Kick-off: board power header, right-angle, seven contacts

Makers of plug-in server supplies and fan trays need a power header for the edge of their boards. It mates blind with our existing backplane receptacle when the unit slides home. We plan 200,000 a year, in the middle of the price range.

The receptacle is frozen:
- Seven contacts at 7.62 mm pitch, each a pair of flat upright walls 3.0 mm apart and 8 mm high, centred 6.0 mm above the opening's lower edge. The metal starts 3 mm behind the nose.
- At the rim it needs an opening 11.7 mm high, 57.4 mm wide up to the post line and 55.8 mm above it, tapering inwards by 0.5° a side, with a stop 8.6 mm in.
- Two posts, 6.5 mm across with 2 mm nose radii, stand 55.8 mm apart, 7.7 mm above the opening's lower edge. They lead the body by 4 mm and are flat inside, 27.5 mm from the centre.

The host board is 1.6 mm thick, with 1.3 mm plated holes on a 2.54 mm grid, and takes M3 screws. How high the receptacle sits against the board is open.

Targets:
- 50 A on one contact alone; 30 A on all seven with at most 30 K rise, in the host's air.
- Under 1 milliohm per mated contact, worn.
- At most 70 N to mate.
- Units arrive up to 1 mm off in any direction.
- At least 2 mm of wipe when home.
- Units are plugged in live at up to 48 V; most of the contact surface must escape the first arc.
- 3 mm between neighbouring circuits.
- At most 72 mm long, 26 mm deep, 14 mm above the board's top face and 3.5 mm below it.
- -40 to +125 °C, lead-free soldering, UL 94 V-0.

We have press, moulding, turning and assembly shops, and regular suppliers for plating, die-casting, cable, fasteners and machined parts.

# The design

**Getting 50 A through a 3 mm gap**

The receptacle offers two flat walls 3.0 mm apart, so each contact has to push outward on both. The difficult case is 50 A on one position, with springs soft enough that seven positions mate under 70 N and still press after time at 125 °C.

A single broad spring on each side would carry the current, but it would touch at only one or two spots and could not separate the arc from the clean surface. I split each side into three beams, 1.7, 2 and 1.7 mm wide, in 0.5 mm sheet. Six beams give 6 × 0.5 × 1.8 mm average width = 5.4 mm², so 50 A is 9.3 A/mm².

The material is copper-chromium-zirconium (C18150), a high-copper spring alloy, in hardened strip. Plain copper yields at about 200 MPa and relaxes when hot. With crests at the high limit and the receptacle 0.2 mm off centre I estimate 220 MPa, so copper would take a slight permanent set. The alloy yields at about 400 MPa and conducts nearly 80% as well. Phosphor bronze is a good spring too, but conducts only about 15% as well as copper. Over the 13.4 mm from crest to root, the six beams have 0.022 × 13.4 / 5.4 = 0.055 milliohm, against 0.043 in copper, and at 50 A they give off 0.14 W instead of 0.11. Bronze would have about 0.29 milliohm, nearly a third of the allowance before any contact spot is counted.

Even in this alloy the beams must be long. Held at the front of the housing's middle wall they would be only 8.8 mm long, and 0.25 mm of deflection would strain them by 3 × 0.5 × 0.25 / (2 × 8.8²) = 0.24%, or 280 MPa. A receptacle 0.2 mm off centre would make that 0.45 mm and about 500 MPa, past the yield. I therefore run them through the wall and root them 16.2 mm behind the mouth's rim. Just ahead of the root each beam is straight. It then steps inward until its waist bears on the beam opposite, rises to a crest and turns in at the tip. The crests span 3.5 mm free, and the receptacle presses each in by 0.25 mm.

For an outer beam the waist is a prop, 9.9 mm from the crest and 3.5 mm from the root. That gives 117,000 × 0.0177 × 0.25 / (9.9³/3 + 9.9² × 3.5/4) = 1.3 N, and 1.3 × 9.9 × 0.25 / 0.0177 = about 180 MPa at the waist. The slanting neck and the plate behind the roots give too, so I expect 0.6 to 0.9 N and about 130 MPa, to be tested. In 0.8 mm sheet the same deflection would bring the 180 up to 290 MPa, which the alloy would bear, but also the 1.3 N up to 1.3 × (0.8 / 0.5)³ = 5.3 N, and mating to about 155 N, far over the 70 N allowed. The waists meet metal to metal, and behind them the plates press outward on long ribs in the housing, so the plastic is lightly stressed and its creep should matter little.

The middle beam's crest stands 0.8 mm ahead of the others, so it takes the first touch and any arc, while four of the six crests arrive after it. It is longer, and the extra width brings its force back close to that of its neighbours.

**Two plates, not one folded contact**

A single piece folded over the top would halve the insertions. But its legs would hang from two bends, and half a degree at a bend moves the lower beam, 7.9 mm below, by 0.07 mm. I can allow only about 0.1 mm on the crest spread. Two separate upright plates are placed by the housing instead, with air between them. The price is two dies and fourteen insertions.

The plates stand 2.54 mm apart, so their tails fall on the board's grid. The next grid step, 5.08 mm, would leave 7.62 - 5.08 - 0.5 = 2.0 mm to the neighbouring circuit, short of the 3 mm asked. Each plate has four tails 0.9 mm wide. Eight tails make 3.6 mm², or 14 A/mm² over a short length into the board's copper. They reach 3 mm below the board's top face.

Each plate is pushed in from the rear. Shoulders stop it on the middle wall, and a tang above the beams goes into a seat 1.1 mm high. Two barbs bite 0.1 and then 0.15 mm into the top of the seat, the second deeper so that it cuts fresh plastic. Mating pushes a plate back with 5 N at most (70 N over 14 plates); I estimate 50 N of grip, to be tested, and in service the soldered tails hold as well. The back of the tang bears on the roof, so the push cannot tip the plate. The left plate carries a tab that ends 0.05 mm from the right plate and keeps their upper rear edges apart.

**Fitting the mouth over the board's edge**

The opening is 11.7 mm high. With a 1.4 mm wall above and below, the shroud is 14.5 mm, which is over the 14 mm limit if it stands on the board. So I hang it over the front edge, 2.2 mm below the board's top face, leaving 12.3 mm above. The step for the board would cut through the mouth's floor, so the floor rises there into a sill. The sill leaves 1.1 mm of plastic over the board, and its front face is the receptacle's stop at 8.6 mm.

The posts make the shroud 64.6 mm long. Screw ears with 6 mm washers outside its ends would bring it to about 77 mm; behind the body, to about 29 mm deep. Both are over. The seven contacts need only a 54.6 mm block behind the shroud, so the ears sit beside that block, with open slots 60.96 mm apart. At 0.3 Nm each screw clamps with about 0.3 / (0.2 × 0.003) = 500 N, on about 13 mm² of ear: 38 MPa. Freshly tightened, two screws at a friction of 0.2 hold 200 N against the 70 N push. But the plastic creeps under them in soldering and at 125 °C, and below 70 / (2 × 0.2) = 175 N a screw the push reaches the solder joints wherever the board's edge stands clear of the shroud's step. The clamp that remains must be measured before release; if it falls short, the ears need metal inserts, which aren't in the model yet.

The guide pockets are 6.8 mm across with a 0.7 mm lead-in. They lie above the middle of the mouth, so the receptacle cannot enter upside down. The posts are about 8 mm in before metal meets metal.

**Making and loading it**

The housing is PPS with 40% glass: flame-retardant by nature, and its 280 °C melting point bears lead-free reflow. It is injection moulded with two slides, one for the mouth and one for the rear chambers; vents and screw slots are drawn up and down. Deep faces have 0.5° of draft, but the tang seats have none, since they must grip evenly. The blocks under the pockets and ears are cored, and the gate is at one end so the fibres lie along the row.

At 1.4 million of each hand a year, the plates come from progressive dies and are then gold plated, because such light forces need gold at the crests. Slots between the beams are 0.6 mm, wider than the sheet is thick, and inside bend radii are two thicknesses.

The seven right plates go in first, then the seven left. A plate offered to the wrong side strikes the housing with its waists or its tab. The screws are the customer's, and no parts are bought in.

**Check against the memo**

- Receptacle and board interfaces: met. The mouth is 11.7 mm high and 57.4 wide, 55.8 above the post line, with 0.5° of taper and its stop at 8.6. The tails stand on the 2.54 mm grid and are 1.03 mm across corners, for 1.3 mm holes; the slots are 3.4 mm wide for M3.
- 50 A on one contact: 9.3 A/mm² in the beams; heating to be tested. It holds for one position at a time.
- 30 K at 30 A on all seven: to be tested. At an estimated 0.7 milliohm worn, 7 × 30² × 0.0007 = 4.4 W, or 4.9 W at the 0.78 I allow for relaxed beams. Vents above and below and the open rear let air past the plates.
- Under 1 milliohm worn: to be tested.
- 70 N to mate: met by calculation. Four outer beams climbing a 25° tip at a friction of 0.3, with the middle pair sliding, need about 5.4 N a position even at 1.3 N a beam, or 38 N.
- 1 mm offset: met. Play 0.15, lead-in 0.7 and 0.6 of the post's rounded nose make about 1.4 mm.
- 2 mm wipe: met, 2.8 mm at the outer crests and 3.6 at the middle.
- First arc: the 0.8 mm lead is there; live plugging to be tested.
- 3 mm between circuits: met, 4.1 mm between unmated crests.
- Size: met. 64.6 mm long (67 over the washers), 23.4 deep, 12.3 above the board, 3.0 below.
- Lead-free soldering: met by the resin, which melts at 280 °C against a peak of about 260 °C.
- V-0: not shown at our thinnest section, the 0.3 mm pocket rim. The chosen grade's UL listing must cover it, or the rim must be thickened.
- -40 to +125 °C: to be tested, and my main worry. The worst 220 MPa is 220 / 400 = 55% of the alloy's yield, so the beams should take no set on mating. I expect them to lose at most a fifth of their force when hot, which would raise the estimated 0.7 milliohm to about 0.7 / √0.8 = 0.78.
- Price: not costed.

The weak spots are my own trade-offs. The alloy relaxes far less than copper, but the beams press so lightly that they have little force to lose. A relaxation test at 125 °C must confirm the alloy and its temper before release. A large offset could lift one plate off its wall, and the other would then carry all 50 A at 50 / 2.7 = 18.5 A/mm² and could overheat. But the waists bear on each other, so the pair sways with the receptacle: with the crests 0.1 mm narrow, and so pressed in by only 0.2 mm each, a plate should lift at about 0.2 × (13.4³/3) / (9.9³/3 + 9.9² × 3.5/4) = 0.39 mm, nearly twice the offset above. Contact on both walls must still be tested off centre before release. The lead-ins thin the outer rim of each guide pocket to about 0.3 mm beside its nick, which a hard knock may chip. This stays open: the shroud's end walls must grow thicker, and the 72 mm limit leaves room for that. The header overhangs and has no board locks, so the customer must screw it down before soldering, and wave soldering needs a pallet that shields the shroud.

design.py (build123d, millimetres) builds the pieces and their assembly, and ends with product, the parts list, where each made piece names the folder of its shop programs. Its other words: bodies: what moves as one, the first standing still; joins: how the copies of a body hold; order: each copy with the way it comes from, and how far; show: about six seconds of the product at work; stands: false if it is held, hung or bolted down; mounted: what a wall, door or bench holds; part_of: the larger machine; limbs: a latch, tab or flap that bends as part of its piece; yearly: how many are made in a year; spec: the ratings, loads, sizes and flows of such a product.

FILE: design.py
"""Right-angle board power header: seven 50 A contacts, each a pair of plates, in a moulded shroud."""
import math

from build123d import *


# Housing. x runs along the row, y from the mouth's rim to the rear, z up from the shroud's underside.
POSITIONS, PITCH = 7, 7.62
LENGTH, DEPTH, HEIGHT = 64.6, 23.4, 14.5
WALL, DRAFT = 1.4, 0.5
SHROUD_DEPTH, BLOCK_LENGTH, BLOCK_FILLET = 14.2, 54.6, 0.4
BOARD_EDGE, SEAT = 9.8, 2.2  # the host board's edge and top face
EAR_TOP, EAR_CORNER = 7.8, 1
SCREW_SPAN, SCREW_Y, SCREW_SLOT = 8 * PITCH, 18, 3.4  # open slots, ISO 273 medium, for M3 screws on ISO 7092 washers
MOUTH_LENGTH, MOUTH_LEAD = 57.4, 0.3
MOUTH_DEPTH, SILL_Y, SILL_TOP = 11.6, 8.6, 3.3  # the receptacle's nose stops at the sill
GUIDE_X, GUIDE_Z, GUIDE_D, GUIDE_LEAD = 27.9, 9.1, 6.8, 0.7  # pockets for the receptacle's posts
GUIDE_DEPTH, GUIDE_FLAT = 12.8, 27.2
NICK_HEIGHT, NICK_DEPTH = 1.4, 1
VENT_WIDTH, VENT_LENGTH, FRONT_VENT_Y, REAR_VENT_Y = 1.3, 5.2, 0.9, 11.2
NOTCH_WIDTH, NOTCH_Y = 2.2, 18.3
CHAMBER_Y, CHAMBER_WIDTH, INSIDE_R = 13.9, 6, 0.35
PASSAGE_WIDTH, PASSAGE_HEIGHT = 4.4, 7  # the beams go through the middle wall without touching it
WINDOW_TOP, LEDGE_TOP, LEDGE_GAP = 12.9, 11.8, 1.6  # each plate's tang is pressed in between a ledge and the window's top
RIB_HEIGHT, KEY_LENGTH = 1, 2.3  # a rib below the passage and one above it back each plate; a key parts the pair
PLATE_PLAY, LEAD = 0.05, 0.3  # on each side of a plate; its lead-in
STANDOFF, FOOT = 0.4, 2  # washing gap under the partitions
CORINGS = [(30.5, 4.8, 1.2, 7), (29.2, 13.9, 3.6, 2.4), (29.2, 21.5, 3.6, 1.2)]  # x, y, width, length
CORING_TOP = 4.6  # they thin the blocks under the guide pockets and the ears

# Contact plates, about the middle plane of their position, with the housing's y and z.
SHEET, BEND_R = 0.5, 1  # thickness and inside bend radius
GRID = 2.54  # 0.1 inch board grid: between the two plates, and from tail to tail
AXIS_Z = 7.4  # height of the middle beam
BODY_BOTTOM, BODY_TOP, BODY_REAR, CORNER = 2.6, 11.4, 23, 0.25
TAILS, TAIL_WIDTH, TAIL_LENGTH = 4, 0.9, 3  # for 1.3 plated holes in a 1.6 board
TANG_Y = 11.8  # front of the barbed tang above the beams
BARBS = [(12.6, 0.1), (13.4, 0.15)]  # y of its back, bite: the second cuts deeper than the first one's track
BARB_LAND, BARB_RELIEF, BARB_R, GULLET_R = 0.3, 0.2, 0.05, 0.1
OUTER_BEAM, MIDDLE_BEAM, BEAM_GAP, TIP_R = 1.7, 2, 0.6, 0.4  # the longer middle beam is wider, to press as hard
BEAM_ROOT, ROOT_FLAT, ROOT_R = 16.2, 0.25, 0.2  # behind the middle wall: long beams keep the strain low
NECK_Y, NECK_ANGLE = 14.4, 40  # each beam steps in until its waist bears on its fellow's
CREST_Y, HOT_PLUG_LEAD, TIP_RUN, TIP_ANGLE = 2.6, 0.8, 1.4, 25  # the middle beam leads and takes the arc
RECEPTACLE_GAP, DEFLECTION = 3, 0.25  # between the receptacle's walls, and of each crest
TAB_Y, TAB_WIDTH = 18.7, 1.7  # the left plate's tab meets the right plate and keeps their rear ends apart
TAB_RELIEF = 0.5
LEFT, RIGHT = -1, 1

ROW = [(k - (POSITIONS - 1) / 2) * PITCH for k in range(POSITIONS)]
TAIL_TIP = SEAT - TAIL_LENGTH
PLATE_TOP = HEIGHT - WALL  # the tang's back bears on the roof, so that mating can't tip the plate
TANG_REAR = {LEFT: TAB_Y - TAB_RELIEF, RIGHT: TAB_Y + TAB_WIDTH}
BEAM_PITCH = (OUTER_BEAM + MIDDLE_BEAM) / 2 + BEAM_GAP
BEAMS_HALF = BEAM_PITCH + OUTER_BEAM / 2
BEAMS = [(AXIS_Z - BEAM_PITCH, OUTER_BEAM, CREST_Y), (AXIS_Z, MIDDLE_BEAM, CREST_Y - HOT_PLUG_LEAD),
         (AXIS_Z + BEAM_PITCH, OUTER_BEAM, CREST_Y)]  # height, width, crest


def tan(degrees):
    return math.tan(math.radians(degrees))


def across(y, facing=1):
    """The upright plane at y that faces the rear (1) or the mouth (-1); its second axis is z."""
    return Plane((0, y, 0), x_dir=(-facing, 0, 0), z_dir=(0, facing, 0))


def mouth_room():
    """The mouth with its lead-in, and a guide pocket at each end."""
    with BuildPart() as room:
        with BuildSketch(across(0)) as opening:
            with Locations((0, WALL)):
                Rectangle(MOUTH_LENGTH, GUIDE_Z - WALL, align=(Align.CENTER, Align.MIN))
                Rectangle(2 * GUIDE_X, HEIGHT - 2 * WALL, align=(Align.CENTER, Align.MIN))
        extrude(amount=MOUTH_DEPTH)
        draft(room.faces().filter_by(Axis.Y, reverse=True), across(0), DRAFT)
        with Locations((0, SILL_Y)):
            Box(MOUTH_LENGTH, MOUTH_DEPTH, SILL_TOP, align=(Align.CENTER, Align.MIN, Align.MIN), mode=Mode.SUBTRACT)
        fillet(room.edges().filter_by(Axis.Y, tolerance=2 * DRAFT).group_by(Axis.Z)[0], INSIDE_R)
        extrude(offset(opening.sketch, MOUTH_LEAD, kind=Kind.INTERSECTION, mode=Mode.PRIVATE), amount=2 * MOUTH_LEAD, taper=45)
        with BuildPart(mode=Mode.PRIVATE) as pocket:
            with Locations(across(0) * Pos(-GUIDE_X, GUIDE_Z)):
                for rim, deep, slope in ((GUIDE_D / 2, GUIDE_DEPTH, DRAFT), (GUIDE_D / 2 + GUIDE_LEAD, 2 * GUIDE_LEAD, 45)):
                    Cone(rim, rim - deep * tan(slope), deep, align=(Align.CENTER, Align.CENTER, Align.MIN))
            split(bisect_by=Plane.YZ.rotated((0, 0, -DRAFT)).offset(GUIDE_FLAT))
            with Locations((LENGTH / 2, 0, GUIDE_Z)):
                Box(GUIDE_D / 2, NICK_DEPTH, NICK_HEIGHT, align=(Align.MAX, Align.MIN, Align.CENTER))
        add([pocket.part, pocket.part.mirror(Plane.YZ)])
    return room.part


def chamber_room():
    """One position: a ribbed chamber, open behind and below, and the window whose seats grip the plates without draft."""
    slot = SHEET + 2 * PLATE_PLAY
    low, high = AXIS_Z - PASSAGE_HEIGHT / 2, AXIS_Z + PASSAGE_HEIGHT / 2
    ribs = [(low - RIB_HEIGHT, low), (high, high + RIB_HEIGHT)]
    with BuildPart() as room:
        with BuildSketch(across(CHAMBER_Y)):
            Rectangle(CHAMBER_WIDTH, HEIGHT - WALL, align=(Align.CENTER, Align.MIN))
            for bottom, top in ribs:
                with Locations((0, bottom)), GridLocations(GRID + slot + CHAMBER_WIDTH, 0, 2, 1):
                    Rectangle(CHAMBER_WIDTH, top - bottom, align=(Align.CENTER, Align.MIN), mode=Mode.SUBTRACT)
        extrude(amount=DEPTH - CHAMBER_Y)
        draft(room.faces().filter_by(Axis.Y, reverse=True), across(CHAMBER_Y), -DRAFT)
        corners = room.edges().filter_by(Axis.Y, tolerance=2 * DRAFT).filter_by_position(Axis.Z, SILL_TOP, HEIGHT)
        fillet(corners.filter_by(lambda edge: abs(edge.center().X) > GRID), INSIDE_R)
        # Lead-in for the plates
        with BuildSketch(across(DEPTH)):
            with Locations((0, ribs[0][0] - LEAD)):
                Rectangle(GRID + slot + 2 * LEAD, HEIGHT - WALL - ribs[0][0] + LEAD, align=(Align.CENTER, Align.MIN))
        extrude(amount=-LEAD, taper=45)
        # Key between the plates' lower edges
        with BuildSketch(Plane.XY.offset(low)) as key:
            with Locations((0, CHAMBER_Y)):
                Rectangle(GRID - slot, KEY_LENGTH, align=(Align.CENTER, Align.MIN))
            chamfer(key.vertices().group_by(Axis.Y)[-1], 2 * LEAD)
        extrude(amount=-RIB_HEIGHT, mode=Mode.SUBTRACT)
        # Window: the tangs' seat, an air way between its ledges, and the beams' passage
        with BuildSketch(across(MOUTH_DEPTH)):
            with Locations((0, WINDOW_TOP)):
                Rectangle(GRID + slot, WINDOW_TOP - LEDGE_TOP, align=(Align.CENTER, Align.MAX))
                Rectangle(LEDGE_GAP, WINDOW_TOP - AXIS_Z, align=(Align.CENTER, Align.MAX))
            with Locations((0, AXIS_Z)):
                RectangleRounded(PASSAGE_WIDTH, PASSAGE_HEIGHT, INSIDE_R)
        extrude(amount=CHAMBER_Y - MOUTH_DEPTH)
    return room.part


def underside_room():
    """The floor vents, the corings, and the washing gap."""
    with BuildPart() as room:
        with BuildSketch(), Locations([(x, FRONT_VENT_Y) for x in ROW]):
            Rectangle(VENT_WIDTH, VENT_LENGTH, align=(Align.CENTER, Align.MIN))
        extrude(amount=2 * WALL, taper=DRAFT)
        with BuildSketch():
            for x, y, width, length in CORINGS:
                with Locations((-x, y), (x, y)):
                    RectangleRounded(width, length, INSIDE_R)
        extrude(amount=CORING_TOP, taper=DRAFT)
        with Locations((0, CHAMBER_Y, SEAT)):
            Box(2 * ROW[-1], DEPTH - FOOT - CHAMBER_Y, STANDOFF, align=(Align.CENTER, Align.MIN, Align.MIN))
    return room.part


def make_housing():
    with BuildPart() as housing:
        with BuildSketch(across(0)):
            Trapezoid(LENGTH, HEIGHT, 90 - DRAFT, align=(Align.CENTER, Align.MIN))
        extrude(amount=DEPTH)
        fillet(housing.faces().sort_by(Axis.Y)[-1].edges().filter_by(Axis.X, reverse=True), EAR_CORNER)
        # Step for the board's edge
        with Locations((0, BOARD_EDGE)):
            Box(LENGTH, DEPTH, SEAT, align=(Align.CENTER, Align.MIN, Align.MIN), mode=Mode.SUBTRACT)
        # Ears beside the rear block, each with an open screw slot
        with BuildSketch(Plane.XY.offset(EAR_TOP)):
            with Locations((BLOCK_LENGTH / 2, SHROUD_DEPTH)):
                RectangleRounded(DEPTH, DEPTH, BLOCK_FILLET, align=Align.MIN)
            mirror(about=Plane.YZ)
        extrude(amount=HEIGHT - EAR_TOP, taper=-DRAFT, mode=Mode.SUBTRACT)
        with BuildSketch(Plane.XY.offset(SEAT)):
            SlotCenterPoint((LENGTH / 2 + SCREW_SLOT, SCREW_Y), (SCREW_SPAN / 2, SCREW_Y), SCREW_SLOT)
            mirror(about=Plane.YZ)
        extrude(amount=EAR_TOP - SEAT, taper=-DRAFT, mode=Mode.SUBTRACT)
        add([mouth_room(), underside_room()], mode=Mode.SUBTRACT)
        with Locations([(x, 0) for x in ROW]):
            add(chamber_room(), mode=Mode.SUBTRACT)
        # Two vents and a notch in the roof over each contact
        with BuildSketch(Plane.XY.offset(HEIGHT)):
            with Locations([(x, y) for x in ROW for y in (FRONT_VENT_Y, REAR_VENT_Y)]):
                Rectangle(VENT_WIDTH, VENT_LENGTH, align=(Align.CENTER, Align.MIN))
            with Locations([(x, NOTCH_Y) for x in ROW]):
                Rectangle(NOTCH_WIDTH, DEPTH, align=(Align.CENTER, Align.MIN))
        extrude(amount=WINDOW_TOP - HEIGHT, taper=DRAFT, mode=Mode.SUBTRACT)
    return housing.part


def barbed_edge(side):
    """Corners (y, z, radius) of the body's upper edge: slot over the beams, stop shoulder, and the tang's sole, barbs and back."""
    beams, neck = AXIS_Z + BEAMS_HALF, WINDOW_TOP - BARB_RELIEF
    corners = [(BEAM_ROOT, beams, ROOT_R), (BEAM_ROOT, beams + BEAM_GAP, ROOT_R),
               (CHAMBER_Y, beams + BEAM_GAP, GULLET_R), (CHAMBER_Y, LEDGE_TOP, BARB_R),
               (TANG_Y + LEAD, LEDGE_TOP, CORNER), (TANG_Y, LEDGE_TOP + LEAD, CORNER), (TANG_Y, neck, CORNER)]
    for y, bite in BARBS:
        corners += [(y - BARB_LAND, WINDOW_TOP + bite, CORNER), (y, WINDOW_TOP + bite, BARB_R), (y, neck, GULLET_R)]
    rear = TANG_REAR[side]
    return corners + [(CHAMBER_Y + 2 * LEAD, PLATE_TOP, CORNER), (rear, PLATE_TOP, CORNER), (rear, BODY_TOP, ROOT_R)]


def tailed_edge():
    """Corners (y, z, radius) of the body's lower edge: slot under the beams, stop shoulder, and tails up to the rear edge."""
    beams = AXIS_Z - BEAMS_HALF
    corners = [(BEAM_ROOT, beams, ROOT_R), (BEAM_ROOT, beams - BEAM_GAP, ROOT_R),
               (CHAMBER_Y, beams - BEAM_GAP, CORNER), (CHAMBER_Y, BODY_BOTTOM, CORNER)]
    for k in reversed(range(TAILS)):
        front, rear = BODY_REAR - k * GRID - TAIL_WIDTH, BODY_REAR - k * GRID
        corners += [(front, BODY_BOTTOM, CORNER), (front, TAIL_TIP, TIP_R), (rear, TAIL_TIP, TIP_R), (rear, BODY_BOTTOM, CORNER)]
    return corners[:-1]


def overshoot(before, after):
    """How far the corner of a bend between two slopes lies beyond the summit of its arc."""
    both = tan(before / 2) * tan(after / 2)
    return (2 * BEND_R + SHEET) * both / (1 - both)


def beam_line(crest):
    """A beam's middle line as (distance from the middle plane, y): root, neck, waist, crest, tip."""
    rise = 0
    for _ in range(3):  # the slope from waist to crest and these two corners depend on each other
        waist = SHEET / 2 - overshoot(NECK_ANGLE, rise)
        waist_y = NECK_Y - (GRID / 2 - waist) / tan(NECK_ANGLE)
        top = RECEPTACLE_GAP / 2 + DEFLECTION - SHEET / 2 + overshoot(rise, TIP_ANGLE)
        rise = math.degrees(math.atan2(top - waist, waist_y - crest))
    tip = top - TIP_RUN * tan(TIP_ANGLE)
    return [(GRID / 2, BEAM_ROOT), (GRID / 2, NECK_Y), (waist, waist_y), (top, crest), (tip, crest - TIP_RUN)]


def tab_line():
    """The tab's middle line as (distance from the middle plane, z)."""
    z = PLATE_TOP - SHEET / 2
    return [(GRID / 2, BODY_TOP), (GRID / 2, z), (PLATE_PLAY - (GRID - SHEET) / 2, z)]


def bent_strip(plane, line, side, width, corner):
    """A strip of the sheet that follows a middle line in the plane, with rounded corners at its free end."""
    points = [(side * a, b) for a, b in line]
    with BuildPart() as strip:
        with BuildSketch(plane):
            with BuildLine():
                FilletPolyline(points, radius=BEND_R + SHEET / 2)
            trace(line_width=SHEET)
        extrude(amount=width / 2, both=True)
        end = strip.faces().sort_by_distance(plane.from_local_coords(points[-1]))[0]
        fillet(end.edges().sort_by(SortBy.LENGTH)[:2], corner)
    return strip.part


def make_plate(side):
    corners = tailed_edge() + [(BODY_REAR, BODY_TOP, CORNER)] + barbed_edge(side)[::-1]
    with BuildPart() as plate:
        with BuildSketch(Plane.YZ.offset(side * GRID / 2)) as body:
            Polygon([(y, z) for y, z, _ in corners], align=None)
            for y, z, radius in corners[1:-1]:
                fillet(body.vertices().sort_by_distance((y, z, 0))[0], radius)
            # The beams' roots
            for z, width, _ in BEAMS:
                with Locations((BEAM_ROOT, z)):
                    Rectangle(ROOT_FLAT, width, align=(Align.MAX, Align.CENTER))
            roots = body.vertices().filter_by(lambda corner: abs(corner.Y - AXIS_Z) < BEAMS_HALF + ROOT_R / 2)
            fillet([corner for corner in roots if math.isclose(corner.X, BEAM_ROOT)], ROOT_R)
        extrude(amount=SHEET / 2, both=True)
        add([bent_strip(Plane.XY.offset(z), beam_line(crest), side, width, TIP_R) for z, width, crest in BEAMS])
        if side == LEFT:
            add(bent_strip(across(TAB_Y + TAB_WIDTH / 2, -1), tab_line(), side, TAB_WIDTH, CORNER))
    return plate.part


def make_left_plate():
    return make_plate(LEFT)


def make_right_plate():
    return make_plate(RIGHT)


if __name__ == "__main__":
    housing, left_plate, right_plate = make_housing(), make_left_plate(), make_right_plate()
    assembly = Compound(children=[
        Location((0, 0, -TAIL_TIP)) * housing,  # Housing-1
        *[Location((x, 0, -TAIL_TIP)) * left_plate for x in ROW],  # Left contact plate
        *[Location((x, 0, -TAIL_TIP)) * right_plate for x in ROW],  # Right contact plate
    ])

HANDS = {RIGHT: "Right", LEFT: "Left"}  # in the order of loading
PLATES = {f"{hand} contact plate-{k + 1}": (x, side) for side, hand in HANDS.items() for k, x in enumerate(ROW)}
WAIST_Y = beam_line(CREST_Y)[2][1]
BEAM_SWING = round(math.degrees(DEFLECTION / (WAIST_Y - CREST_Y)), 2)
# The receptacle's walls press each beam inward with 0.6 to 0.9 N, at 130 MPa. The waists take that force, metal on metal,
# and the pair sways as one to follow a receptacle that stands off centre
LIMBS = [{"name": f"{HANDS[side].lower()} beams {ROW.index(x) + 1}", "of": plate,
          "box": [[-GRID, 0, SEAT], [GRID, WAIST_Y, BODY_TOP]], "at": [x + side * SHEET / 2, WAIST_Y, AXIS_Z - TAIL_TIP],
          "axis": [0, 0, -side], "range": [0, BEAM_SWING]} for plate, (x, side) in PLATES.items()]
RATED_AMPS, ALL_ON_AMPS = 50, 30  # of one position: loaded alone, and with all seven loaded
MATING_FORCE, MATED_OHMS = 10, 0.0007  # for one position, worn: an upper limit, and the estimate before the beams relax

product = {
    "name": "Right-angle board power header, seven contacts",
    "yearly": 200000,
    "part_of": "plug-in server power supply",
    "pieces": {
        "Housing": {"folder": "housing", "material": "PPS-GF40", "finish": "black plastic"},  # V0 by nature; bears reflow
        "Left contact plate": {"folder": "left_plate", "material": "copper-chromium-zirconium", "finish": "gold"},
        "Right contact plate": {"folder": "right_plate", "material": "copper-chromium-zirconium", "finish": "gold"},
    },
    "bodies": {"header": ["Housing-1"]},
    "joins": [[plate, "Housing-1", "press"] for plate in PLATES],  # by the barbs
    "limbs": LIMBS,
    "order": [{"put": ["Housing-1"]},
              *({"put": [p for p in PLATES if hand in p], "from": [0, 1, 0], "travel": DEPTH} for hand in HANDS.values())],
    "show": [{"move": {limb["name"]: swing for limb in LIMBS}, "seconds": 1.5} for swing in (BEAM_SWING, 0) * 2],
    # It overhangs its board, so it is screwed down (0.3 Nm) before it is soldered
    "spec": {"size": [LENGTH, DEPTH, HEIGHT - TAIL_TIP], "grams": 21,
             "mates": [["Housing-1", f"holes {SCREW_SPAN:.2f}"]],  # they are open slots
             "amps": {plate: RATED_AMPS / 2 for plate in PLATES},  # one position at a time
             "all_on_amps": ALL_ON_AMPS,
             "watts": round(POSITIONS * ALL_ON_AMPS ** 2 * MATED_OHMS, 1),  # heat lost with all seven loaded, the hotter case
             "loads": [{"on": "Housing-1", "newtons": POSITIONS * MATING_FORCE, "way": [0, 1, 0],
                        "at": [0, SILL_Y, SEAT - TAIL_TIP]},
                       *({"on": plate, "newtons": MATING_FORCE / 2, "way": [0, 1, 0],
                          "at": [x + side * RECEPTACLE_GAP / 2, CREST_Y, AXIS_Z - TAIL_TIP]} for plate, (x, side) in PLATES.items())]},
    "stands": False,
    "mounted": ["Housing-1"],  # the board holds the plates too, by their soldered tails
}
